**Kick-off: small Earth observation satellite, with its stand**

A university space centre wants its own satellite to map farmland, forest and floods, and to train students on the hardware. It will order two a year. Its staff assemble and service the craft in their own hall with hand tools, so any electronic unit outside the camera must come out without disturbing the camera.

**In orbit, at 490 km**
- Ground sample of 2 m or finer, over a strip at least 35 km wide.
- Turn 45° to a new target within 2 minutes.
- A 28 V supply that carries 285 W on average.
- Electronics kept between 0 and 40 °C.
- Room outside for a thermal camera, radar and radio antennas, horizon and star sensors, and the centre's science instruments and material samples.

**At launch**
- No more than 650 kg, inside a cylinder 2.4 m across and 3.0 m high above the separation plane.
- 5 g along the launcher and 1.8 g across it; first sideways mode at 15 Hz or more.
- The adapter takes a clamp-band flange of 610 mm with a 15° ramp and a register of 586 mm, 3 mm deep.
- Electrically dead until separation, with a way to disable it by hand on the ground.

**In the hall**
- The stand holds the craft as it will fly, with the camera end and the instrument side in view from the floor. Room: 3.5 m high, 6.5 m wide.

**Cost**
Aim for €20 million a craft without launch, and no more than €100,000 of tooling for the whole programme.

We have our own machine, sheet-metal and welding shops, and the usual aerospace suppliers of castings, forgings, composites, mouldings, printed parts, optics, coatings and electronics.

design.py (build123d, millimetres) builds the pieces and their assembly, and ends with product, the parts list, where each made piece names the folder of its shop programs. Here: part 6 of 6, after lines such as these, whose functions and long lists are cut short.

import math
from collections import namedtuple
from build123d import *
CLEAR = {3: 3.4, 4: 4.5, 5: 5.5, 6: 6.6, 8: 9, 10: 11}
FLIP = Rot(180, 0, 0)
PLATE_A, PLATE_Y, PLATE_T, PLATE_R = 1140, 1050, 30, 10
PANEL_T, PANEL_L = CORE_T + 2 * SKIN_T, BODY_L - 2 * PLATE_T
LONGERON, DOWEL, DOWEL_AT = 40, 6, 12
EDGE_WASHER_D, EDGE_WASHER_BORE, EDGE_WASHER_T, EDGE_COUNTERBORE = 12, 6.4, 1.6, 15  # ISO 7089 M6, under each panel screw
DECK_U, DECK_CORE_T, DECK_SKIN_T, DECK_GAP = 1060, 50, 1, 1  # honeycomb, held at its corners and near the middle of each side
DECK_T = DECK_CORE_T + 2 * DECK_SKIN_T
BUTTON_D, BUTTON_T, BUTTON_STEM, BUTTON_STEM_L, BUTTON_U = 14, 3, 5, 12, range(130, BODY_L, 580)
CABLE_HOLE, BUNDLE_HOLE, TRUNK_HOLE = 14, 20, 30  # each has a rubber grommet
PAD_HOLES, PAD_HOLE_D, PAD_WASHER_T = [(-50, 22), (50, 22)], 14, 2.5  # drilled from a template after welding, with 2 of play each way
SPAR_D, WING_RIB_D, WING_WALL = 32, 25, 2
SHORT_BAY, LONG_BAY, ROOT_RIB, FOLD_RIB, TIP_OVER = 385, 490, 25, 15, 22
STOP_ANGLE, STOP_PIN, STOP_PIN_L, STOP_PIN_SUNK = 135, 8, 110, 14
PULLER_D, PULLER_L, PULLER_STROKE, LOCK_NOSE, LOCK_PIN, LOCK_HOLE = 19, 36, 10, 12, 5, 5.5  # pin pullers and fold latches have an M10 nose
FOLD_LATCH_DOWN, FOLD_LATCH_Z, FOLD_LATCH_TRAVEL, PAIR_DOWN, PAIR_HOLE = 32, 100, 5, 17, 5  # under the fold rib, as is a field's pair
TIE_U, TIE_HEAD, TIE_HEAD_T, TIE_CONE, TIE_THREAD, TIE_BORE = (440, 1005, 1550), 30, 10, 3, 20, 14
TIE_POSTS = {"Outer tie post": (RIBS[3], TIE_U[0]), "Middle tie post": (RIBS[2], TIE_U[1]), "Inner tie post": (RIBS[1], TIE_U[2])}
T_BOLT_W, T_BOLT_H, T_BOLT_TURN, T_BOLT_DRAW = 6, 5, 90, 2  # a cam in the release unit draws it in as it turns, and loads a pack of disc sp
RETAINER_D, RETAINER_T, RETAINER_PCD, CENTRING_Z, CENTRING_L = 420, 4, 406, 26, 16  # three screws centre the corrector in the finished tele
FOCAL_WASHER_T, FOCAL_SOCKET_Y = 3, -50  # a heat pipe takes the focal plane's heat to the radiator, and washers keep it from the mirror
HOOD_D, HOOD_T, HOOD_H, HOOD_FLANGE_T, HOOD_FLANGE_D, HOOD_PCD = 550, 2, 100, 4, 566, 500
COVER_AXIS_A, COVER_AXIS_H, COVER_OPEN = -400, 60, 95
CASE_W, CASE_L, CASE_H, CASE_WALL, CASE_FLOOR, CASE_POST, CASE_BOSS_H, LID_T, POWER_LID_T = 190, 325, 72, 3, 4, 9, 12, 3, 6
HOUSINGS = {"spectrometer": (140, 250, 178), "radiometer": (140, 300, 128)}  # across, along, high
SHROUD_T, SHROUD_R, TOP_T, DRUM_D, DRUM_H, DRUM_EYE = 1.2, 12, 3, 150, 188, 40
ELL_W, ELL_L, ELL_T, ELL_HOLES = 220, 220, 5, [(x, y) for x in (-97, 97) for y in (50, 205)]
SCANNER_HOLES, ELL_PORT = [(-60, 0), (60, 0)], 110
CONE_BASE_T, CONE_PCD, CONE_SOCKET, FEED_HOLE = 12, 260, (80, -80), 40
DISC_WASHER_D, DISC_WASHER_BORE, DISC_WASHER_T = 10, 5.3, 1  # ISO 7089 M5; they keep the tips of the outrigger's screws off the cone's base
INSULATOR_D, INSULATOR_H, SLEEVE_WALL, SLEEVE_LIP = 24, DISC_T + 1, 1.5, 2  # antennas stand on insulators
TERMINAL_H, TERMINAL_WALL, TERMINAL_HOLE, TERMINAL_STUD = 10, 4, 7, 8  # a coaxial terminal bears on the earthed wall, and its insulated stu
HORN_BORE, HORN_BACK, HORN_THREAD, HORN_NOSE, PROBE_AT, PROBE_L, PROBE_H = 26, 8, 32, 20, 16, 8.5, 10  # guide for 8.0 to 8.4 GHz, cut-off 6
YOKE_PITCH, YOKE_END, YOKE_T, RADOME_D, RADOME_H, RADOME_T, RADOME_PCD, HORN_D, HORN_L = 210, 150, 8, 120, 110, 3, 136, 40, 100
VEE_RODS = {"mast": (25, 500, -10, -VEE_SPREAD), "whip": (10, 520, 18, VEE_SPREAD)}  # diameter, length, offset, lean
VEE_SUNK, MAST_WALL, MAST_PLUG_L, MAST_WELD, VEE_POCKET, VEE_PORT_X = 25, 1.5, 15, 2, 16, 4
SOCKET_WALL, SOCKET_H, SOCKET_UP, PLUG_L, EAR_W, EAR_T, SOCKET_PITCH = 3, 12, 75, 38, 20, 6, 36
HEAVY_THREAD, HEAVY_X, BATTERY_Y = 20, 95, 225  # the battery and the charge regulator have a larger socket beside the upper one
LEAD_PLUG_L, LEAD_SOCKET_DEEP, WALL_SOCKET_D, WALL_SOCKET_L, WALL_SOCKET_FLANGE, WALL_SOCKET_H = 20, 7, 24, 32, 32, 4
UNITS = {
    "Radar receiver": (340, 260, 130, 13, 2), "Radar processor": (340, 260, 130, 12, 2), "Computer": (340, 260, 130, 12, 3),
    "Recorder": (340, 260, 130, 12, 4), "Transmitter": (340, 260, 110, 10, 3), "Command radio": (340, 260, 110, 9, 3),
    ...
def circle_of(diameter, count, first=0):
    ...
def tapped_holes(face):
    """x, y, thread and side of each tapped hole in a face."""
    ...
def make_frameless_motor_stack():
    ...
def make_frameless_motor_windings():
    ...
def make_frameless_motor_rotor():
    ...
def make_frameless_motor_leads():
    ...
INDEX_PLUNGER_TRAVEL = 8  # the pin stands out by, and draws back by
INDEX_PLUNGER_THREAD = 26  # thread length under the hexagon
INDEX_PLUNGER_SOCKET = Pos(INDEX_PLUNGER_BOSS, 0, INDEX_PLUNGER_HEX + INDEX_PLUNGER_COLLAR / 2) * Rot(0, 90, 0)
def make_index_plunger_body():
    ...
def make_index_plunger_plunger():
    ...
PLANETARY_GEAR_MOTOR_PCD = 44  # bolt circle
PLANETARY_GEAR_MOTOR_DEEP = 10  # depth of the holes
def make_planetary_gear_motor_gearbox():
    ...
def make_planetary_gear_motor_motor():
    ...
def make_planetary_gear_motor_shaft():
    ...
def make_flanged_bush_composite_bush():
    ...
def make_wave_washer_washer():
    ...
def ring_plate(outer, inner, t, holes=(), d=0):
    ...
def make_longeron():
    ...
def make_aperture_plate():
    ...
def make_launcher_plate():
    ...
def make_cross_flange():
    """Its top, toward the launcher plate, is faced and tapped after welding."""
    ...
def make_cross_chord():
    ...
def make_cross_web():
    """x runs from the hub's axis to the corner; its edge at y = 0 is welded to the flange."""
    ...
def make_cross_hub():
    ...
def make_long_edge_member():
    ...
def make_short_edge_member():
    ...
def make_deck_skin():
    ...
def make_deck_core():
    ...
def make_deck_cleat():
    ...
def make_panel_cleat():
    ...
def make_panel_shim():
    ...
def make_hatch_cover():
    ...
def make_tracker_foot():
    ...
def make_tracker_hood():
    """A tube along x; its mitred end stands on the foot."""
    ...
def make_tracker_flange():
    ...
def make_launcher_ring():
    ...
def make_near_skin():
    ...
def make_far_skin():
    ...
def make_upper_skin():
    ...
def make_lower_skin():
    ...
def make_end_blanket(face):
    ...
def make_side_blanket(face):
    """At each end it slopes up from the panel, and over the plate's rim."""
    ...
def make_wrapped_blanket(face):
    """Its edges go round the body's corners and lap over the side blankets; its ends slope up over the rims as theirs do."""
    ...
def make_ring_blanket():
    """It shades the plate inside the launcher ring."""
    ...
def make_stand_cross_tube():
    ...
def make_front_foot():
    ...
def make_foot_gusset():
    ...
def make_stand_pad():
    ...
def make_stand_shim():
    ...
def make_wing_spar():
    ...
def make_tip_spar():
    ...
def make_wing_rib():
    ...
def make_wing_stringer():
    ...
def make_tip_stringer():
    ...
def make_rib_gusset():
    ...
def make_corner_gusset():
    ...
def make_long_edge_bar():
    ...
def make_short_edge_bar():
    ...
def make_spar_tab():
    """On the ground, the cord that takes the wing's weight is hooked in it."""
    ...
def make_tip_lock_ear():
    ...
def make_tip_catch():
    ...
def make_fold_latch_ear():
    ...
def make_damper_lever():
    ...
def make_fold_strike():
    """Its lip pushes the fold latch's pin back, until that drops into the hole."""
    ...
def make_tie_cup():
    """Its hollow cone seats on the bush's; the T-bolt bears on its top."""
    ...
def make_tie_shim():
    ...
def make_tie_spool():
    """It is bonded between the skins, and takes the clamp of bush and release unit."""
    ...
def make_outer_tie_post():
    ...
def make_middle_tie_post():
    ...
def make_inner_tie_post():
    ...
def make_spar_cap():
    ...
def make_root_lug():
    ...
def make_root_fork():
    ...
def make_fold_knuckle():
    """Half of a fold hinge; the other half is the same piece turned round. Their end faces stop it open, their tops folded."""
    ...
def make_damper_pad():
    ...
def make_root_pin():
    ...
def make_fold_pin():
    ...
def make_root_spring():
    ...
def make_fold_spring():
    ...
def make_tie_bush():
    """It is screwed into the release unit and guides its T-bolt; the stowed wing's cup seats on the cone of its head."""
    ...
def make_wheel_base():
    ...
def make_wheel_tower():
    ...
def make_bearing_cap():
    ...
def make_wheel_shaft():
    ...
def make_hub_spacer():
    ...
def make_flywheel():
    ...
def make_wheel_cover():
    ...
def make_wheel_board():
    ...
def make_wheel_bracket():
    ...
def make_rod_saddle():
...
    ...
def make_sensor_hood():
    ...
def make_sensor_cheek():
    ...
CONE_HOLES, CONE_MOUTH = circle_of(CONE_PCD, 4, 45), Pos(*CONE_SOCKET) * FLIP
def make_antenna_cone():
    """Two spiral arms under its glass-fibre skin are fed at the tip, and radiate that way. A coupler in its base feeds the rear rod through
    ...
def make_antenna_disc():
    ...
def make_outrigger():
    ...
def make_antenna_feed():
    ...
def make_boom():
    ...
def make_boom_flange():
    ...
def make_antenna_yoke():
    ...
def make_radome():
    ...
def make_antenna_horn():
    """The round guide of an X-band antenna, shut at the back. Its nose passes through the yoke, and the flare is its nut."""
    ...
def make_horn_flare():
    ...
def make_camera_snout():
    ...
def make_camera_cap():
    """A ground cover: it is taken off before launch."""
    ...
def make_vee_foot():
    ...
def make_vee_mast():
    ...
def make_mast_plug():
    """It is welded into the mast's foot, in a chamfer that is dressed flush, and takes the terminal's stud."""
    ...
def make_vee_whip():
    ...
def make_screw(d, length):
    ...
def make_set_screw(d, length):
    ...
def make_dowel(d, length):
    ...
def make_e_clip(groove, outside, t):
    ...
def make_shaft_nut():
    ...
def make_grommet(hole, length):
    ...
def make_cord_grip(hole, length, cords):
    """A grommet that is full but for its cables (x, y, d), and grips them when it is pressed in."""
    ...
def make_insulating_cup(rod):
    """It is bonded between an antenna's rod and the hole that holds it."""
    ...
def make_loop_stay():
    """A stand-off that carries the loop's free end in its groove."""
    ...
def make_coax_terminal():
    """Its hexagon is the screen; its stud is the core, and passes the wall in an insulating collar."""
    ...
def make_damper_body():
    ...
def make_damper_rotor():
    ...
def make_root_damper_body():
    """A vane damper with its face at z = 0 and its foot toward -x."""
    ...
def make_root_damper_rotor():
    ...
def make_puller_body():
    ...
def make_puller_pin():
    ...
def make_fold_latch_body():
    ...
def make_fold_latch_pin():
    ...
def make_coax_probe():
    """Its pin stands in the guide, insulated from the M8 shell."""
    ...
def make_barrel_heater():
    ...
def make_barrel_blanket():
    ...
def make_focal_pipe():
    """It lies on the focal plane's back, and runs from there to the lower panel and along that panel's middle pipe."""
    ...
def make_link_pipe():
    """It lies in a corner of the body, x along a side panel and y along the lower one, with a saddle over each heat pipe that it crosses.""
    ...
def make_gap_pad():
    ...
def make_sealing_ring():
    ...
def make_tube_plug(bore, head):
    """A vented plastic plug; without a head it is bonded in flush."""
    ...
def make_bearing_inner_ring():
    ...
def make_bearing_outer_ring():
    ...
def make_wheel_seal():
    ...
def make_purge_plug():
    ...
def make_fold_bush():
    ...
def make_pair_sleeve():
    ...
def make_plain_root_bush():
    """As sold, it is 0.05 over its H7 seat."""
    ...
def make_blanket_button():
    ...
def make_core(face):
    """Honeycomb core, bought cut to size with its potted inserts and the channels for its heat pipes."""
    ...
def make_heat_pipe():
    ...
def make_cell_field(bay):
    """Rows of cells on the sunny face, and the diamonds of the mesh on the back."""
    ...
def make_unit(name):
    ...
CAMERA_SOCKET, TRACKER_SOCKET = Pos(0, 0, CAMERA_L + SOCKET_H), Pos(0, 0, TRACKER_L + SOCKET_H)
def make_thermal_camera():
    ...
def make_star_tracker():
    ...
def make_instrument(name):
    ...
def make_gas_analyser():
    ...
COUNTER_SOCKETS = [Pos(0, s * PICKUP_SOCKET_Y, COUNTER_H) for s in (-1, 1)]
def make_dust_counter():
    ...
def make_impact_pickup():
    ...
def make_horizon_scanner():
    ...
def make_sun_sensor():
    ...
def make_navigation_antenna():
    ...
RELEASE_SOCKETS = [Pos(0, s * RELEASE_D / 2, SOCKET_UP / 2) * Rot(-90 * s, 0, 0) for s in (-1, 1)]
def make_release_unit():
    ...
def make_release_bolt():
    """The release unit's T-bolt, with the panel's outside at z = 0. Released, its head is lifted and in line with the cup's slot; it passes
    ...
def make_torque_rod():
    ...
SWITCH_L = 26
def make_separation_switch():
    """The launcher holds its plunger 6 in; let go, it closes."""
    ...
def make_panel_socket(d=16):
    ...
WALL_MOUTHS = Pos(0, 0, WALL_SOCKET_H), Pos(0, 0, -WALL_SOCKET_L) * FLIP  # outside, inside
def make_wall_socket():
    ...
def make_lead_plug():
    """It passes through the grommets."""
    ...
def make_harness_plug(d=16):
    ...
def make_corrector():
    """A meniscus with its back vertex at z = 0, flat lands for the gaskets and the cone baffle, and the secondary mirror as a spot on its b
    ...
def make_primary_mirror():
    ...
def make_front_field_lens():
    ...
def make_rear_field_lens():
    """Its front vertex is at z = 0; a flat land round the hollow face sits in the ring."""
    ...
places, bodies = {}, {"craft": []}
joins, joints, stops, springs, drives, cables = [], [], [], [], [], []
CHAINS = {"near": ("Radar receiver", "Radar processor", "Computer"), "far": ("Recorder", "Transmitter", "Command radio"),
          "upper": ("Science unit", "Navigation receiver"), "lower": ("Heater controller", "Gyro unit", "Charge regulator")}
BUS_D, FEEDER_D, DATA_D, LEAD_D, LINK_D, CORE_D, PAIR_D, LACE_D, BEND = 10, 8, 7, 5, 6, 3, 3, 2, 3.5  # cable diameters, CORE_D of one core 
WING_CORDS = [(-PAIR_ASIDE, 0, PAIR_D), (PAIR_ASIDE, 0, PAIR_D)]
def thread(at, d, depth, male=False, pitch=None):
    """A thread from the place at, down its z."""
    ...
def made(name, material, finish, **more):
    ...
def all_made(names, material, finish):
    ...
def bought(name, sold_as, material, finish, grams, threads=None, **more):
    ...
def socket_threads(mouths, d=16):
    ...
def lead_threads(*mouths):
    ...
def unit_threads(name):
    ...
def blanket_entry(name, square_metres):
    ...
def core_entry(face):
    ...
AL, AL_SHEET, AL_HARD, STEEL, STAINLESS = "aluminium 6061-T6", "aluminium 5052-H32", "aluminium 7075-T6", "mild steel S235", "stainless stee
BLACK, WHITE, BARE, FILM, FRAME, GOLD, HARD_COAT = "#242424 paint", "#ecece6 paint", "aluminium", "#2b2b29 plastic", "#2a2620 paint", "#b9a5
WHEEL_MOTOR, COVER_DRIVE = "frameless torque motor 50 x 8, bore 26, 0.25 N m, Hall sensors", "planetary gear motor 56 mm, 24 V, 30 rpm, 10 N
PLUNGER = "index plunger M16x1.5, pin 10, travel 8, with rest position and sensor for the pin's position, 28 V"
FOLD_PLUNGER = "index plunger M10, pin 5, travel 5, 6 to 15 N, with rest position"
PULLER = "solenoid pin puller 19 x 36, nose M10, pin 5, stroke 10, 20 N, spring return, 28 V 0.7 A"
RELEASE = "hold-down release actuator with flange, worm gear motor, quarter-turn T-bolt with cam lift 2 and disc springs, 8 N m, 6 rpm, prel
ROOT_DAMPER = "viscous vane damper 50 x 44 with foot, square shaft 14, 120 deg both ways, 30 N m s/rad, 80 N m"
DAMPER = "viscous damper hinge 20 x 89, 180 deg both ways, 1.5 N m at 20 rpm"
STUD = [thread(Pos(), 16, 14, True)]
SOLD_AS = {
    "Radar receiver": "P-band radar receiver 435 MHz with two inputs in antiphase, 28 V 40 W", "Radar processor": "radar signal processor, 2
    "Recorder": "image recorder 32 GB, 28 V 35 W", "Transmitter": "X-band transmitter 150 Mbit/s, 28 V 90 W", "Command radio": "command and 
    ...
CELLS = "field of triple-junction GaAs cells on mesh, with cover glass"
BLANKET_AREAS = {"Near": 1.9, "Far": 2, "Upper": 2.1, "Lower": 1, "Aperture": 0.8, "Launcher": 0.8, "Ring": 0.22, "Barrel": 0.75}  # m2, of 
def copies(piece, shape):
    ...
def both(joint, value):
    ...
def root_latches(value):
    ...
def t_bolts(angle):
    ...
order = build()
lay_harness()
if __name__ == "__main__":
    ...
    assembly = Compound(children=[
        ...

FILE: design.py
        *copies("Front foot", make_front_foot()),  # Front foot
        *copies("Foot gusset", make_foot_gusset()),  # Foot gusset
        *copies("Stand pad", make_stand_pad()),  # Stand pad
        *copies("Stand cross tube", make_stand_cross_tube()),  # Stand cross tube
        *copies("Stand shim", make_stand_shim()),  # Stand shim
        *copies("Pad washer", ring_plate(30, 10.5, PAD_WASHER_T)),  # Pad washer
        *copies("Aperture plate", make_aperture_plate()),  # Aperture plate
        *copies("Grommet 20x30", make_grommet(BUNDLE_HOLE, PLATE_T)),  # Grommet 20x30
        *copies("Grommet 30x30", make_grommet(TRUNK_HOLE, PLATE_T)),  # Grommet 30x30
        *copies("Grommet 14x30", make_grommet(CABLE_HOLE, PLATE_T)),  # Grommet 14x30
        *copies("Grommet 14x34", make_grommet(CABLE_HOLE, PLATE_T + HOOD_FLANGE_T)),  # Grommet 14x34
        *copies("Thermal camera", make_thermal_camera()),  # Thermal camera
        *copies("Harness plug", make_harness_plug()),  # Harness plug
        *copies("Lead plug", make_lead_plug()),  # Lead plug
        *copies("Wall socket", make_wall_socket()),  # Wall socket
        *copies("Longeron", make_longeron()),  # Longeron
        *copies("Frame dowel", make_dowel(DOWEL, 20)),  # Frame dowel
        *copies("Deck cleat", make_deck_cleat()),  # Deck cleat
        *copies("Deck skin", make_deck_skin()),  # Deck skin
        *copies("Deck core", make_deck_core()),  # Deck core
        *copies("Panel cleat", make_panel_cleat()),  # Panel cleat
        *copies("Grommet 30x52", make_grommet(TRUNK_HOLE, DECK_T)),  # Grommet 30x52
        *copies("Torque rod", make_torque_rod()),  # Torque rod
        *copies("Rod saddle", make_rod_saddle()),  # Rod saddle
        *copies("Mirror plate", make_mirror_plate()),  # Mirror plate
        *copies("Bipod", make_bipod()),  # Bipod
        *copies("Mirror flexure", make_mirror_flexure()),  # Mirror flexure
        *copies("Primary mirror", make_primary_mirror()),  # Primary mirror
        *copies("Field lens ring", make_field_lens_ring()),  # Field lens ring
        *copies("Front field lens", make_front_field_lens()),  # Front field lens
        *copies("Rear field lens", make_rear_field_lens()),  # Rear field lens
        *copies("Central baffle", make_central_baffle()),  # Central baffle
        *copies("Focal plane", make_unit("Focal plane")),  # Focal plane
        *copies("Insulating washer", ring_plate(14, CLEAR[5], FOCAL_WASHER_T)),  # Insulating washer
        *copies("Focal pipe", make_focal_pipe()),  # Focal pipe
        *copies("Barrel", make_barrel()),  # Barrel
        *copies("Barrel flange", make_barrel_flange()),  # Barrel flange
        *copies("Barrel heater", make_barrel_heater()),  # Barrel heater
        *copies("Barrel blanket", make_barrel_blanket()),  # Barrel blanket
        *copies("Focus shim", make_focus_shim()),  # Focus shim
        *copies("Corrector cell", make_corrector_cell()),  # Corrector cell
        *copies("Corrector gasket", make_corrector_gasket()),  # Corrector gasket
        *copies("Corrector", make_corrector()),  # Corrector
        *copies("Corrector retainer", make_corrector_retainer()),  # Corrector retainer
        *copies("Centring screw", make_set_screw(6, CENTRING_L)),  # Centring screw
        *copies("Cone baffle", make_cone_baffle()),  # Cone baffle
        *copies("Baffle flange", make_baffle_flange()),  # Baffle flange
        *copies("Front baffle", make_front_baffle()),  # Front baffle
        *copies("Wheel base", make_wheel_base()),  # Wheel base
        *copies("Panel socket", make_panel_socket()),  # Panel socket
        *copies("Sealing ring", make_sealing_ring()),  # Sealing ring
        *copies("Purge plug", make_purge_plug()),  # Purge plug
        *copies("Wheel tower", make_wheel_tower()),  # Wheel tower
        *copies("Wheel board", make_wheel_board()),  # Wheel board
        *copies("Bearing outer ring", make_bearing_outer_ring()),  # Bearing outer ring
        *copies("Bearing inner ring", make_bearing_inner_ring()),  # Bearing inner ring
        *copies("Wheel stator", make_frameless_motor_stack()),  # Wheel stator
        *copies("Wheel windings", make_frameless_motor_windings()),  # Wheel windings
        *copies("Wheel motor leads", make_frameless_motor_leads()),  # Wheel motor leads
        *copies("Wheel shaft", make_wheel_shaft()),  # Wheel shaft
        *copies("Wheel rotor", make_frameless_motor_rotor()),  # Wheel rotor
        *copies("Wave washer", make_wave_washer_washer()),  # Wave washer
        *copies("Bearing cap", make_bearing_cap()),  # Bearing cap
        *copies("Hub spacer", make_hub_spacer()),  # Hub spacer
        *copies("Flywheel", make_flywheel()),  # Flywheel
        *copies("Shaft nut", make_shaft_nut()),  # Shaft nut
        *copies("Set screw M3x8", make_set_screw(3, 8)),  # Set screw M3x8
        *copies("Wheel seal", make_wheel_seal()),  # Wheel seal
        *copies("Wheel cover", make_wheel_cover()),  # Wheel cover
        *copies("Wheel bracket", make_wheel_bracket()),  # Wheel bracket
        *copies("Launcher plate", make_launcher_plate()),  # Launcher plate
        *copies("Cross flange", make_cross_flange()),  # Cross flange
        *copies("Cross hub", make_cross_hub()),  # Cross hub
        *copies("Cross web", make_cross_web()),  # Cross web
        *copies("Cross chord", make_cross_chord()),  # Cross chord
        *copies("Release driver", make_unit("Release driver")),  # Release driver
        *copies("Battery", make_unit("Battery")),  # Battery
        *copies("Separation switch", make_separation_switch()),  # Separation switch
        *copies("Star tracker", make_star_tracker()),  # Star tracker
        *copies("Tracker foot", make_tracker_foot()),  # Tracker foot
        *copies("Tracker hood", make_tracker_hood()),  # Tracker hood
        *copies("Tracker flange", make_tracker_flange()),  # Tracker flange
        *copies("Hatch cover", make_hatch_cover()),  # Hatch cover
        *copies("Near skin", make_near_skin()),  # Near skin
        *copies("Near core", make_core("near")),  # Near core
        *copies("Heat pipe", make_heat_pipe()),  # Heat pipe
        *copies("Long edge member", make_long_edge_member()),  # Long edge member
        *copies("Short edge member", make_short_edge_member()),  # Short edge member
        *copies("Tie spool", make_tie_spool()),  # Tie spool
        *copies("Link pipe", make_link_pipe()),  # Link pipe
        *copies("Panel shim", make_panel_shim()),  # Panel shim
        *copies("Sensor cord grip", make_cord_grip(CABLE_HOLE, PANEL_T + ELL_T, [(0, 0, LEAD_D)])),  # Sensor cord grip
        *copies("Wing cord grip", make_cord_grip(BUNDLE_HOLE, PANEL_T, WING_CORDS)),  # Wing cord grip
        *copies("Grommet 14x26", make_grommet(CABLE_HOLE, PANEL_T)),  # Grommet 14x26
        *copies("Radar receiver", make_unit("Radar receiver")),  # Radar receiver
        *copies("Radar processor", make_unit("Radar processor")),  # Radar processor
        *copies("Computer", make_unit("Computer")),  # Computer
        *copies("Tie bush", make_tie_bush()),  # Tie bush
        *copies("Release unit", make_release_unit()),  # Release unit
        *copies("Release bolt", make_release_bolt()),  # Release bolt
        *copies("Far skin", make_far_skin()),  # Far skin
        *copies("Far core", make_core("far")),  # Far core
        *copies("Recorder", make_unit("Recorder")),  # Recorder
        *copies("Transmitter", make_unit("Transmitter")),  # Transmitter
        *copies("Command radio", make_unit("Command radio")),  # Command radio
        *copies("Upper skin", make_upper_skin()),  # Upper skin
        *copies("Upper core", make_core("upper")),  # Upper core
        *copies("Science unit", make_unit("Science unit")),  # Science unit
        *copies("Navigation receiver", make_unit("Navigation receiver")),  # Navigation receiver
        *copies("Accelerometer unit", make_unit("Accelerometer unit")),  # Accelerometer unit
        *copies("Lower skin", make_lower_skin()),  # Lower skin
        *copies("Lower core", make_core("lower")),  # Lower core
        *copies("Heater controller", make_unit("Heater controller")),  # Heater controller
        *copies("Gyro unit", make_unit("Gyro unit")),  # Gyro unit
        *copies("Charge regulator", make_unit("Charge regulator")),  # Charge regulator
        *copies("Instrument case", make_instrument_case()),  # Instrument case
        *copies("Power board", make_power_board()),  # Power board
        *copies("Gap pad", make_gap_pad()),  # Gap pad
        *copies("Power lid", make_power_lid()),  # Power lid
        *copies("Power socket", make_panel_socket(HEAVY_THREAD)),  # Power socket
        *copies("Power plug", make_harness_plug(HEAVY_THREAD)),  # Power plug
        *copies("Arming link", make_harness_plug()),  # Arming link
        *copies("Near blanket", make_side_blanket("near")),  # Near blanket
        *copies("Far blanket", make_side_blanket("far")),  # Far blanket
        *copies("Upper blanket", make_wrapped_blanket("upper")),  # Upper blanket
        *copies("Lower blanket", make_wrapped_blanket("lower")),  # Lower blanket
        *copies("Aperture blanket", make_end_blanket("aperture")),  # Aperture blanket
        *copies("Launcher blanket", make_end_blanket("launcher")),  # Launcher blanket
        *copies("Ring blanket", make_ring_blanket()),  # Ring blanket
        *copies("Blanket button", make_blanket_button()),  # Blanket button
        *copies("Launcher ring", make_launcher_ring()),  # Launcher ring
        *copies("Dust counter", make_dust_counter()),  # Dust counter
        *copies("Case lid", make_case_lid()),  # Case lid
        *copies("Impact pickup", make_impact_pickup()),  # Impact pickup
        *copies("Sample tray", make_sample_tray()),  # Sample tray
        *copies("Mass spectrometer", make_instrument("spectrometer")),  # Mass spectrometer
        *copies("Spectrometer shroud", make_spectrometer_shroud()),  # Spectrometer shroud
        *copies("Spectrometer radiator", make_spectrometer_radiator()),  # Spectrometer radiator
        *copies("Radiometer", make_instrument("radiometer")),  # Radiometer
        *copies("Radiometer shroud", make_radiometer_shroud()),  # Radiometer shroud
        *copies("Radiometer radiator", make_radiometer_radiator()),  # Radiometer radiator
        *copies("Gas analyser", make_gas_analyser()),  # Gas analyser
        *copies("Drum shroud", make_drum_shroud()),  # Drum shroud
        *copies("Drum radiator", make_drum_radiator()),  # Drum radiator
        *copies("Sample rail", make_sample_rail()),  # Sample rail
        *copies("Sun sensor", make_sun_sensor()),  # Sun sensor
        *copies("Navigation antenna", make_navigation_antenna()),  # Navigation antenna
        *copies("Sensor post", make_sensor_post()),  # Sensor post
        *copies("Loop wire", make_loop_wire()),  # Loop wire
        *copies("Loop feed", make_loop_feed()),  # Loop feed
        *copies("Loop insulator", ring_plate(INSULATOR_D, CLEAR[4], SLEEVE_LIP)),  # Loop insulator
        *copies("Loop stay", make_loop_stay()),  # Loop stay
        *copies("Coax terminal", make_coax_terminal()),  # Coax terminal
        *copies("Loop base", make_loop_base()),  # Loop base
        *copies("Sensor bracket", make_sensor_bracket()),  # Sensor bracket
        *copies("Grommet 14x5", make_grommet(CABLE_HOLE, ELL_T)),  # Grommet 14x5
        *copies("Horizon scanner", make_horizon_scanner()),  # Horizon scanner
        *copies("Sensor hood", make_sensor_hood()),  # Sensor hood
        *copies("Sensor cheek", make_sensor_cheek()),  # Sensor cheek
        *copies("Hood flange", make_hood_flange()),  # Hood flange
        *copies("Hood", make_hood()),  # Hood
        *copies("Cover lock boss", make_cover_lock_boss()),  # Cover lock boss
        *copies("Puller body", make_puller_body()),  # Puller body
        *copies("Puller pin", make_puller_pin()),  # Puller pin
        *copies("Aperture cover", make_aperture_cover()),  # Aperture cover
        *copies("Cover arm", make_cover_arm()),  # Cover arm
        *copies("Cover trunnion", make_cover_trunnion()),  # Cover trunnion
        *copies("Cover pivot", make_cover_pivot()),  # Cover pivot
        *copies("Cover gearbox", make_planetary_gear_motor_gearbox()),  # Cover gearbox
        *copies("Cover motor", make_planetary_gear_motor_motor()),  # Cover motor
        *copies("Cover motor shaft", make_planetary_gear_motor_shaft()),  # Cover motor shaft
        *copies("Set screw M5x8", make_set_screw(5, 8)),  # Set screw M5x8
        *copies("Boom", make_boom()),  # Boom
        *copies("Boom flange", make_boom_flange()),  # Boom flange
        *copies("Antenna yoke", make_antenna_yoke()),  # Antenna yoke
        *copies("Antenna horn", make_antenna_horn()),  # Antenna horn
        *copies("Coax probe", make_coax_probe()),  # Coax probe
        *copies("Horn flare", make_horn_flare()),  # Horn flare
        *copies("Radome", make_radome()),  # Radome
        *copies("Camera snout", make_camera_snout()),  # Camera snout
        *copies("Camera cap", make_camera_cap()),  # Camera cap
        *copies("Vee foot", make_vee_foot()),  # Vee foot
        *copies("Mast insulator", make_insulating_cup(VEE_RODS["mast"][0])),  # Mast insulator
        *copies("Vee mast", make_vee_mast()),  # Vee mast
        *copies("Mast plug", make_mast_plug()),  # Mast plug
        *copies("Whip insulator", make_insulating_cup(VEE_RODS["whip"][0])),  # Whip insulator
        *copies("Vee whip", make_vee_whip()),  # Vee whip
        *copies("Mast cap", make_tube_plug(VEE_RODS["mast"][0] - 2 * MAST_WALL, VEE_RODS["mast"][0])),  # Mast cap

        *copies("Antenna disc", make_antenna_disc()),  # Antenna disc
        *copies("Antenna cone", make_antenna_cone()),  # Antenna cone
        *copies("Outrigger", make_outrigger()),  # Outrigger
        *copies("Antenna feed", make_antenna_feed()),  # Antenna feed
        *copies("Wing spar", make_wing_spar()),  # Wing spar
        *copies("Fold knuckle", make_fold_knuckle()),  # Fold knuckle
        *copies("Root lug", make_root_lug()),  # Root lug
        *copies("Wing rib", make_wing_rib()),  # Wing rib
        *copies("Wing stringer", make_wing_stringer()),  # Wing stringer
        *copies("Damper pad", make_damper_pad()),  # Damper pad
        *copies("Rib gusset", make_rib_gusset()),  # Rib gusset
        *copies("Long edge bar", make_long_edge_bar()),  # Long edge bar
        *copies("Short edge bar", make_short_edge_bar()),  # Short edge bar
        *copies("Spar tab", make_spar_tab()),  # Spar tab
        *copies("Inner tie post", make_inner_tie_post()),  # Inner tie post
        *copies("Middle tie post", make_middle_tie_post()),  # Middle tie post
        *copies("Outer tie post", make_outer_tie_post()),  # Outer tie post
        *copies("Tie shim", make_tie_shim()),  # Tie shim
        *copies("Tie cup", make_tie_cup()),  # Tie cup
        *copies("Tip lock ear", make_tip_lock_ear()),  # Tip lock ear
        *copies("Tip catch", make_tip_catch()),  # Tip catch
        *copies("Fold latch ear", make_fold_latch_ear()),  # Fold latch ear
        *copies("Fold strike", make_fold_strike()),  # Fold strike
        *copies("Damper lever", make_damper_lever()),  # Damper lever
        *copies("Fold bush", make_fold_bush()),  # Fold bush
        *copies("Pair sleeve", make_pair_sleeve()),  # Pair sleeve
        *copies("Node plug", make_tube_plug(WING_RIB_D, 0)),  # Node plug
        *copies("Root bush", make_flanged_bush_composite_bush()),  # Root bush
        *copies("Plain root bush", make_plain_root_bush()),  # Plain root bush
        *copies("Short cell field", make_cell_field(SHORT_BAY)),  # Short cell field
        *copies("Long cell field", make_cell_field(LONG_BAY)),  # Long cell field
        *copies("Tip spar", make_tip_spar()),  # Tip spar
        *copies("Tip stringer", make_tip_stringer()),  # Tip stringer
        *copies("Corner gusset", make_corner_gusset()),  # Corner gusset
        *copies("Spar cap", make_spar_cap()),  # Spar cap
        *copies("Fold spring", make_fold_spring()),  # Fold spring
        *copies("Fold pin", make_fold_pin()),  # Fold pin
        *copies("Fold clip", make_e_clip(6, 12, 0.7)),  # Fold clip
        *copies("Root fork", make_root_fork()),  # Root fork
        *copies("Damper body", make_damper_body()),  # Damper body
        *copies("Damper rotor", make_damper_rotor()),  # Damper rotor
        *copies("Root damper body", make_root_damper_body()),  # Root damper body
        *copies("Root damper rotor", make_root_damper_rotor()),  # Root damper rotor
        *copies("Fold latch body", make_fold_latch_body()),  # Fold latch body
        *copies("Fold latch pin", make_fold_latch_pin()),  # Fold latch pin
        *copies("Stop pin", make_dowel(STOP_PIN, STOP_PIN_L)),  # Stop pin
        *copies("Root spring", make_root_spring()),  # Root spring
        *copies("Root pin", make_root_pin()),  # Root pin
        *copies("Root clip", make_e_clip(9, 18.5, 1.1)),  # Root clip
        *copies("Latch body", make_index_plunger_body()),  # Latch body
        *copies("Latch pin", make_index_plunger_plunger()),  # Latch pin
        *copies("Panel washer", ring_plate(EDGE_WASHER_D, EDGE_WASHER_BORE, EDGE_WASHER_T)),  # Panel washer
        *copies("Disc washer", ring_plate(DISC_WASHER_D, DISC_WASHER_BORE, DISC_WASHER_T)),  # Disc washer
        *copies("Screw M3x6", make_screw(3, 6)),  # Screw M3x6
        *copies("Screw M3x8", make_screw(3, 8)),  # Screw M3x8
        *copies("Screw M3x12", make_screw(3, 12)),  # Screw M3x12
        *copies("Screw M4x8", make_screw(4, 8)),  # Screw M4x8
        *copies("Screw M4x10", make_screw(4, 10)),  # Screw M4x10
        *copies("Screw M4x12", make_screw(4, 12)),  # Screw M4x12
        *copies("Screw M4x16", make_screw(4, 16)),  # Screw M4x16
        *copies("Screw M5x14", make_screw(5, 14)),  # Screw M5x14
        *copies("Screw M5x16", make_screw(5, 16)),  # Screw M5x16
        *copies("Screw M5x18", make_screw(5, 18)),  # Screw M5x18
        *copies("Screw M5x20", make_screw(5, 20)),  # Screw M5x20
        *copies("Screw M5x25", make_screw(5, 25)),  # Screw M5x25
        *copies("Screw M6x16", make_screw(6, 16)),  # Screw M6x16
        *copies("Screw M6x20", make_screw(6, 20)),  # Screw M6x20
        *copies("Screw M6x25", make_screw(6, 25)),  # Screw M6x25
        *copies("Screw M6x30", make_screw(6, 30)),  # Screw M6x30
        *copies("Screw M6x35", make_screw(6, 35)),  # Screw M6x35
        *copies("Screw M6x40", make_screw(6, 40)),  # Screw M6x40
        *copies("Screw M6x80", make_screw(6, 80)),  # Screw M6x80
        *copies("Screw M8x25", make_screw(8, 25)),  # Screw M8x25
        *copies("Screw M8x35", make_screw(8, 35)),  # Screw M8x35
        *copies("Screw M8x65", make_screw(8, 65)),  # Screw M8x65
        *copies("Screw M10x35", make_screw(10, 35)),  # Screw M10x35
    ])
    product = {
        "name": "Aist-2D Earth observation satellite on its stand",
        "yearly": 2,
        "pieces": {
            **all_made(("Stand sill", "Stand post", "Stand slope", "Stand leg", "Stand rail", "Stand cross tube", "Rear foot", "Front foot", "Foot gusset", "Stand pad"), STEEL, WHITE),
            **made("Stand shim", "PET", "white plastic"),
            **all_made(("Aperture plate", "Launcher plate", "Boom flange", "Camera snout", "Cover arm", "Cover trunnion"), AL, BLACK),
            **all_made(("Longeron", "Deck cleat", "Panel cleat", "Mirror plate", "Wheel base", "Wheel tower", "Bearing cap", "Rod saddle", "Power lid", "Mast plug"), AL, BARE),
            **all_made(("Cross flange", "Cross hub", "Cross web", "Cross chord", "Long edge member", "Short edge member", "Tie spool", "Focus shim"), AL, BARE),
            **made("Launcher ring", AL, HARD_COAT),
            **made("Tie cup", AL_HARD, HARD_COAT),
            **made("Tie shim", AL_SHEET, BARE),
            **all_made(("Near skin", "Far skin", "Upper skin", "Deck skin", "Panel shim", "Wheel bracket", "Wheel cover"), AL_SHEET, BARE),
            **made("Lower skin", AL_SHEET, WHITE),
            **all_made(("Wing spar", "Tip spar", "Wing rib", "Wing stringer", "Tip stringer", "Rib gusset", "Corner gusset", "Root lug", "Fold knuckle", "Damper pad"), AL, FRAME),
            **made("Root fork", AL_HARD, BLACK),
            **all_made(("Long edge bar", "Short edge bar", "Spar tab", *TIE_POSTS, "Tip lock ear", "Tip catch", "Fold latch ear", "Damper lever"), AL, FRAME),
            **made("Fold strike", AL_SHEET, FRAME),
            **all_made(("Root pin", "Fold pin", "Wheel shaft", "Hub spacer", "Flywheel"), STAINLESS, "stainless steel"),
            **made("Root spring", "spring steel", "blackened steel"),
            **made("Fold spring", "spring steel", "blackened steel", flexible=True),
            **made("Tie bush", "brass C360", "#c8912a brass", threads=[thread(Pos(0, 0, -PANEL_T), TIE_THREAD, 12, True)]),
            **made("Cover pivot", "phosphor bronze", "bronze"),
            **made("Wheel board", "FR4", "green"),
            **made("Power board", "FR4", "green"),
            **made("Bipod", "titanium grade 2", "titanium"),
            **made("Mirror flexure", "titanium grade 2", "titanium"),
            **all_made(("Barrel flange", "Corrector cell", "Cone baffle", "Central baffle", "Field lens ring", "Boom", "Corrector retainer", "Cover lock boss", "Tracker foot", "Tracker hood", "Tracker flange"), AL, BLACK),
            **all_made(("Front baffle", "Baffle flange", "Hood", "Hood flange", "Sensor bracket", "Spectrometer shroud", "Radiometer shroud", "Drum shroud"), AL_SHEET, BLACK),
            **made("Aperture cover", AL_SHEET, "#454645 paint"),
            **made("Corrector gasket", "rubber FKM", "black rubber"),
            **all_made(("Instrument case", "Sample tray", "Sample rail", "Camera cap", "Vee foot", "Vee mast", "Vee whip", "Loop feed", "Spar cap"), AL, WHITE),
            **all_made(("Case lid", "Spectrometer radiator", "Radiometer radiator", "Drum radiator", "Loop base", "Loop wire", "Sensor hood", "Sensor cheek", "Antenna disc", "Outrigger",
                        "Antenna yoke", "Hatch cover"), AL_SHEET, WHITE),
            **made("Sensor post", AL, WHITE, threads=STUD),
            **made("Antenna feed", AL, WHITE, threads=[thread(Pos(), 8, 11, True)]),
            **made("Antenna horn", AL, WHITE, threads=[thread(Pos(), HORN_THREAD, HORN_NOSE, True)]),
            **made("Horn flare", AL, BARE, threads=[thread(FLIP, HORN_THREAD, HORN_NOSE - YOKE_T + 3)]),
            **made("Radome", "PA12", "white plastic"),
            **{key: entry for face in CHAINS for key, entry in core_entry(face).items()},
            **bought("Heat pipe", "ammonia heat pipe 14 x 25 x 1600, grooved aluminium", "aluminium 6063-T6", BARE, 900),
            **bought("Deck core", "aluminium honeycomb core 50 mm, 80 kg/m3, cut to size, with potted inserts and spools", AL_SHEET, "aluminium", 5800,
                     [thread(Pos(x, y, DECK_CORE_T), d, DECK_CORE_T) for x, y, d, _ in tapped_holes("deck")]),
            **bought("Link pipe", "ammonia heat pipe 12 x 16 x 1180, bent, with four saddles", "aluminium 6063-T6", BARE, 640),
            **bought("Focal pipe", "ammonia heat pipe 12 x 16 x 860, bent, with saddles of 180 and 280 on indium foil, 5 W/K", "aluminium 6063-T6", BARE, 520),
            **bought("Barrel", "carbon-fibre tube 420 x 3, high-modulus lay-up without axial expansion, cut to length", "carbon fibre and cyanate ester", "#1c1c1c plastic", 3500),
            **{key: entry for name, square_metres in BLANKET_AREAS.items() for key, entry in blanket_entry(name, square_metres).items()},
            **bought("Antenna cone", "conical log-spiral antenna 300 x 420, 400 to 500 MHz, 50 ohm, with balun, coupler and M8 terminal for a rear rod", "glass-fibre laminate", WHITE, 2200,
                     [thread(FLIP * Pos(x, y), 5, CONE_BASE_T - 2) for x, y in CONE_HOLES] + [thread(FLIP * Pos(0, 0, INSULATOR_H), 8, 13)] + lead_threads(CONE_MOUTH)),
            **bought("Coax terminal", "coaxial antenna terminal, M8 socket, insulated M4 stud, 50 ohm", "brass C360", "nickel", 7,
                     [thread(Pos(0, 0, -TERMINAL_WALL - SLEEVE_LIP), 4, TERMINAL_STUD, True)] + lead_threads(Pos(0, 0, TERMINAL_H))),
            **bought("Impact pickup", "piezoelectric impact pickup 20 x 6 with lead, 200 kHz", AL, BARE, 6),
            **bought("Barrel heater", "polyimide foil heater 620 x 400 with thermistor and cut-out, 28 V 10 W", "PET", "#b8742a plastic", 100, flexible=True),
            **bought("Insulating washer", "insulating washer 5.5 x 14 x 3", "phenolic laminate", "#8a6c34 plastic", 0.6),
            **bought("Centring screw", "set screw M6 x 16 with nylon tip", STAINLESS, "stainless steel", 2.8, [thread(Pos(), 6, CENTRING_L - 3, True)]),
            **bought("Gap pad", "thermal gap pad 3 W/mK, 24 x 54, pressed from 9 to 8", "silicone rubber", "grey rubber", 24),
            **bought("Pad washer", "large washer ISO 7093 10.5 x 30 x 2.5", STEEL, "zinc steel", 12),
            **bought("Coax probe", "coaxial probe M8 with PTFE-insulated pin of 8.5, 50 ohm, to 12 GHz", "brass C360", "nickel", 9, [thread(Pos(), 8, (HORN_D - HORN_BORE) / 2, True)] + lead_threads(Pos(0, 0, PROBE_H))),
            **bought("Blanket button", "blanket retaining button 14 with M5 stud", AL, "black", 1.7, [thread(Pos(), BUTTON_STEM, BUTTON_STEM_L, True)]),
            **bought("Long cell field", f"{CELLS}, 466 x 736, 90 W", "glass", "#7a7658 paint", 780),
            **bought("Short cell field", f"{CELLS}, 361 x 736, 70 W", "glass", "#7a7658 paint", 600),
            **{key: entry for name, size in UNITS.items() for key, entry in bought(name, SOLD_AS[name], AL_HARD, GOLD if size[3] < 20 else "#3c4656 paint", size[3] * 1000, unit_threads(name)).items()},
            **bought("Thermal camera", "microbolometer camera 8 to 14 um, germanium lens, 28 V 15 W", AL, GOLD, 7000, socket_threads([CAMERA_SOCKET])),
            **bought("Star tracker", "star tracker with baffle, 28 V 8 W", AL, BLACK, 3200, socket_threads([TRACKER_SOCKET])),
            **bought("Mass spectrometer", "time-of-flight mass spectrometer, 28 V 10 W", AL, WHITE, 3800, [thread(Pos(x, y, HOUSINGS["spectrometer"][2]), 4, 12) for x, y in top_holes("spectrometer")] + lead_threads(FLIP)),
            **bought("Radiometer", "material ageing monitor and radiometer, 28 V 6 W", AL, WHITE, 3300, [thread(Pos(x, y, HOUSINGS["radiometer"][2]), 4, 12) for x, y in top_holes("radiometer")] + lead_threads(FLIP)),
            **bought("Gas analyser", "ion gauge for the surrounding gas, 28 V 5 W", AL, BLACK, 2000, [thread(Pos(x, y, DRUM_H), 4, 12) for x, y in DRUM_HOLES] + lead_threads(FLIP)),
            **bought("Dust counter", "dust impact counter module with two charge amplifiers, 28 V 4 W", AL, GOLD, 800, lead_threads(FLIP, *COUNTER_SOCKETS)),
            **bought("Horizon scanner", "infrared horizon scanner, 28 V 5 W", AL, "#55544c paint", 2600, [thread(Pos(x, y) * FLIP, 5, 12) for x, y in SCANNER_HOLES] + lead_threads(FLIP)),
            **bought("Sun sensor", "sun sensor 76 x 40 with M16 stud and lead, 5 V", AL, WHITE, 210, STUD),
            **bought("Navigation antenna", "navigation antenna with M16 stud and lead", "PC", WHITE, 350, STUD),
            **bought("Release unit", RELEASE, "titanium grade 2", "titanium", 560, [thread(FLIP, TIE_THREAD, 16)] + lead_threads(*RELEASE_SOCKETS)),
            **bought("Release bolt", RELEASE, "titanium grade 2", "titanium", 45),
            **bought("Puller body", PULLER, STAINLESS, "blackened steel", 65, [thread(Pos(), 10, LOCK_NOSE, True)] + lead_threads(Pos(0, 0, PULLER_L))),
            **bought("Puller pin", PULLER, STAINLESS, "stainless steel", 5),
            **bought("Torque rod", "magnetic torque rod 40 x 600, 50 A m2, 28 V 4 W", "copper", "copper", 4200),
            **bought("Separation switch", "sealed separation switch M16x1.5, 28 V 5 A", STAINLESS, "stainless steel", 90, [thread(Pos(), 16, PLATE_T, True)] + lead_threads(Pos(0, 0, SWITCH_L))),
            **bought("Panel socket", "sealed keyed circular socket M16 with gasket, 24 pins of 3 A", "brass C360", "nickel", 22, [thread(Pos(), 16, POWER_LID_T + 2, True)] + socket_threads([Pos(0, 0, SOCKET_H)])),
            **bought("Harness plug", "keyed circular cable plug M16 with backshell and removable crimp contacts", AL, "#56603c paint", 35, [thread(Pos(), 16, 8, True)]),
            **bought("Power socket", "sealed keyed circular socket M20 with gasket, four pins of 23 A and two of 3 A", "brass C360", "nickel", 36,
                     [thread(Pos(), HEAVY_THREAD, POWER_LID_T + 2, True)] + socket_threads([Pos(0, 0, SOCKET_H)], HEAVY_THREAD)),
            **bought("Power plug", "keyed circular cable plug M20 with backshell and crimp contacts for 12 AWG", AL, "#56603c paint", 55, [thread(Pos(), HEAVY_THREAD, 8, True)]),
            **bought("Lead plug", "keyed circular cable plug M8", "brass C360", "nickel", 8, [thread(Pos(), 8, 6, True, 1)]),
            **bought("Wall socket", "keyed circular feed-through M24, an M16 socket at each end, 24 pins of 3 A", AL, "black", 35, [thread(Pos(), WALL_SOCKET_D, WALL_SOCKET_L, True)] + socket_threads(WALL_MOUTHS)),
            **bought("Arming link", "shorting link in a keyed circular M16 shell", AL, "#2f7d3a paint", 35, [thread(Pos(), 16, 8, True)]),
            **{key: entry for hole, length, grams in ((14, 5, 1.1), (14, 26, 2.8), (14, 30, 3.2), (14, 34, 3.6), (20, 30, 4.6), (30, 30, 7), (30, 52, 11))
               for key, entry in bought(f"Grommet {hole}x{length}", f"sleeve grommet for a {hole} mm hole, {length} long", "rubber FKM", "black rubber", grams).items()},
            **bought("Sensor cord grip", "split cord grip grommet for a 14 mm hole and a cable of 5", "rubber FKM", "black rubber", 11),
            **bought("Wing cord grip", "split cord grip grommet for a 20 mm hole and two cables of 3", "rubber FKM", "black rubber", 20),
            **bought("Pair sleeve", "grommet sleeve for a 5 mm hole and a cable of 3, 16 long", "rubber FKM", "black rubber", 0.4),
            **bought("Loop insulator", "insulating washer 4.5 x 24 x 2", "phenolic laminate", "white plastic", 1.2),
            **bought("Loop stay", "insulating stand-off 14 x 81, grooved for a rod of 12", "phenolic laminate", "white plastic", 16),
            **bought("Mast insulator", "insulating cup 25 x 28 x 28", "phenolic laminate", "white plastic", 5.8),
            **bought("Whip insulator", "insulating cup 10 x 13 x 28", "phenolic laminate", "white plastic", 2.2),
            **bought("Damper body", DAMPER, AL, "black", 38),
            **bought("Damper rotor", DAMPER, AL, "black", 46),
            **bought("Root damper body", ROOT_DAMPER, AL, "black", 380),
            **bought("Root damper rotor", ROOT_DAMPER, STAINLESS, "stainless steel", 65),
            **bought("Fold latch body", FOLD_PLUNGER, "zinc steel", "blackened steel", 9, [thread(Pos(), 10, LOCK_NOSE, True)]),
            **bought("Fold latch pin", FOLD_PLUNGER, "steel pin, blackened, with a pa6 knob", "black", 8),
            **bought("Sealing ring", "flat sealing ring DIN 7603 8 x 12 x 1, copper, for M8", "copper, annealed", "copper", 0.54),
            **bought("Node plug", "vented tube plug 25, flush", "PC", "black plastic", 1.9),
            **bought("Mast cap", "vented tube plug 22, head 25", "PC", "white plastic", 2.7),
            **bought("Corrector", "meniscus corrector 380, with aluminised secondary spot, conic -8", "glass", "clear", 10800),
            **bought("Primary mirror", "primary mirror 380, R1545, conic -1.14, aluminised glass ceramic", "glass", "chrome", 10300),
            **bought("Front field lens", "plano-convex field lens 168, R540", "glass", "clear", 700),
            **bought("Rear field lens", "meniscus field lens 168, R255 and R1000", "glass", "clear", 980),
            **bought("Wheel stator", WHEEL_MOTOR, "laminated silicon steel", "steel", 39.6),
            **bought("Wheel windings", WHEEL_MOTOR, "copper, potted", "copper", 43),
            **bought("Wheel rotor", WHEEL_MOTOR, "steel ring with neodymium magnets", "nickel", 32.5),
            **bought("Wheel motor leads", WHEEL_MOTOR, "copper wire in ptfe, glass-epoxy board", "green", 1.94),
            **bought("Wave washer", "wave spring washer for bearing 6000, 25.6 x 21.4 x 0.3, 40 N", "spring steel", "bright steel", 0.365, flexible=True),
            **bought("Purge plug", "screw plug DIN908 M8x1, steel, hexagon socket 4", STEEL, "zinc steel", 5.1, [thread(Pos(0, 0, -1.5), 8, 6.5, True, 1)]),
            **bought("Cover gearbox", COVER_DRIVE, "steel and zinc", "blackened steel", 799.5, [thread(Pos(x, y), 5, PLANETARY_GEAR_MOTOR_DEEP) for x, y in circle_of(PLANETARY_GEAR_MOTOR_PCD, 4, 45)]),
            **bought("Cover motor", COVER_DRIVE, "zinc steel", BLACK, 1150),
            **bought("Cover motor shaft", COVER_DRIVE, "steel C45", "steel", 35.3),
            **bought("Latch body", PLUNGER, "zinc steel", "blackened steel", 60, [thread(Pos(0, 0, -1), 16, INDEX_PLUNGER_THREAD - 1, True)] + lead_threads(INDEX_PLUNGER_SOCKET)),
            **bought("Latch pin", PLUNGER, "steel pin, blackened, with a pa6 knob", "black", 44),
            **bought("Root bush", "flanged composite bush 12 x 14 x 9, flange 20", "mild steel strip with sintered bronze and PTFE lining", "tin-plated steel", 3.96),
            **bought("Plain root bush", "plain steel-backed PTFE bearing sleeve 12 x 14 x 10", "mild steel strip with sintered bronze and PTFE lining", "tin-plated steel", 3.1),
            **bought("Fold bush", "wrapped composite bush 8 x 10 x 12", "mild steel strip with sintered bronze and PTFE lining", "tin-plated steel", 2.6),
            **{name: {"bought": sold_as} for name, sold_as in (
                ("Bearing inner ring", "BEARING 6000"), ("Bearing outer ring", "BEARING 6000"), ("Wheel seal", "ORING 195x3"), ("Shaft nut", "ISO7040 M8"), ("Frame dowel", "ISO2338 6x20"),
                ("Stop pin", "ISO2338 8x110"), ("Root clip", "DIN6799 9"), ("Fold clip", "DIN6799 6"), ("Set screw M3x8", "ISO4026 M3x8"), ("Set screw M5x8", "ISO4026 M5x8"),
                ("Panel washer", "ISO7089 M6"), ("Disc washer", "ISO7089 M5"))},
            **{name: {"bought": "ISO4762 " + name.split()[1]} for name in places if name.startswith("Screw")},
        },
        "bodies": bodies,
        "joins": joins,
        "joints": joints,
        "stops": stops,
        "springs": springs,
        "drives": drives,
        # Supply rails
        #   Array, 30 to 34 V, 13 A a wing: five cell fields, each by its own pair into the wing's feeder, through a wall socket to the charge regulator (2 x 20 A, blocking diodes).
        #   Ground supply, 33 V, 10 A, and test lines: the umbilical socket on the launcher plate, to the charge regulator.
        #   Charge line, 28 A at most: from the regulator by its own cable to three soldered fuses of 20 A in parallel on the power board.
        #   Battery, 28 V, 100 Ah: 20 A at most, in or out, through three soldered fuses of 15 A in parallel. Both lines have two cores of 12 AWG to a pole,
        #     outside the power lid and under it, and a pair that takes the battery's thermistor to the regulator. Other lines over 3 A share several pins of their sockets.
        #   Load bus, 28 V: four parallel P-channel switches on the power board, cooled through the gap pad, which conduct only while the separation switch is closed
        #     and the arming link is in. The link, outside on the lower panel, is the stop: it is fitted last, and pulled it cuts wheels, cover, locks and radios.
        #   5 V, 0.1 A: made on each wheel board for its controller and Hall sensors; the units make their own for sun sensors and antennas.
        # Drives and sensors
        #   Wheels 1 to 4: 28 V, 2 A peak and RS-485 from a 5 A fuse by a 5 mm cable to the wheel's socket; three-phase bridge on the wheel board, phase and Hall leads to the stator.
        #   Cover: one 6 mm cable from the heater controller brings 24 V, 2.5 A from its 5 A H-bridge, 24 V, 0.25 A to lift the brake, and 5 V and two lines for the
        #     encoder, which is zeroed with the cover on the hood. The wheels brake electrically.
        #   Cover lock, 0.7 A, and the two barrel heaters, 0.4 A each with their thermistors: heater controller.
        #   Release driver: 28 V and CAN by a 6 mm cable from a 7 A fuse. It has an H-bridge for each release unit, 0.55 A, which it stops at the current of the cam's end,
        #     an output for each tip lock, 0.7 A, and an input for the sensor in each root latch. It frees one wing at a time, 2.4 A at most. A tip lock is
        #     drawn only when both latch pins of its wing are home, so the tip passes the cone antenna's feed folded.
        #   Torque rods, 0.15 A each, and the end sun sensor: gyro unit. Star trackers: computer and command radio. Sun sensor on the launcher plate: computer.
        #   Images: focal plane to recorder, and recorder to transmitter, by serial links of 1 Gbit/s in 7 mm cables. The focal plane's supply and commands: computer.
        #   Loop and cone antennas: command radio. Vee antenna: radar receiver, by a coaxial lead to each rod. X-band probes: transmitter. Navigation antenna and one sun sensor: navigation receiver.
        #   Thermal camera and far horizon scanner: recorder. Near horizon scanner and dust counter: radar processor. Impact pickups: dust counter.
        #   Spectrometer, radiometer, gas analyser and one sun sensor: science unit.
        #   Each chain of units: 28 V and CAN by a 10 mm cable. Command radio, transmitter, recorder, computer and radar have cores and a fuse of their own;
        #     no line's fuse carries more than half its rating for long. The foil heaters on the panels are left out
        "cables": cables,
        "order": order,
        "show": [
            {"move": {**root_latches(INDEX_PLUNGER_TRAVEL), **both("fold latch", FOLD_LATCH_TRAVEL), **both("tip lock", PULLER_STROKE)}, "seconds": 0.2},
            {"move": both("tip", 180), "seconds": 0.7},
            {"move": {**both("wing", -90), **both("tip lock", 0)}, "seconds": 0.9},
            {"move": t_bolts(T_BOLT_TURN), "seconds": 0.3},
            {"move": t_bolts(0), "seconds": 0.3},
            {"move": both("wing", 0), "seconds": 1.3},
            {"move": {**root_latches(0), **both("tip lock", PULLER_STROKE)}, "seconds": 0.2},
            {"move": both("tip", 0), "seconds": 0.9},
            {"move": {**both("fold latch", 0), **both("tip lock", 0), "cover lock": PULLER_STROKE}, "seconds": 0.2},
            {"move": {"cover": COVER_OPEN, **{f"wheel {k}": 1080 * (-1) ** k for k in range(1, 5)}}, "seconds": 1.4},
        ],
        "spec": {"grams": 531000 + 140000, "volts": 28, "watts": 285},
    }
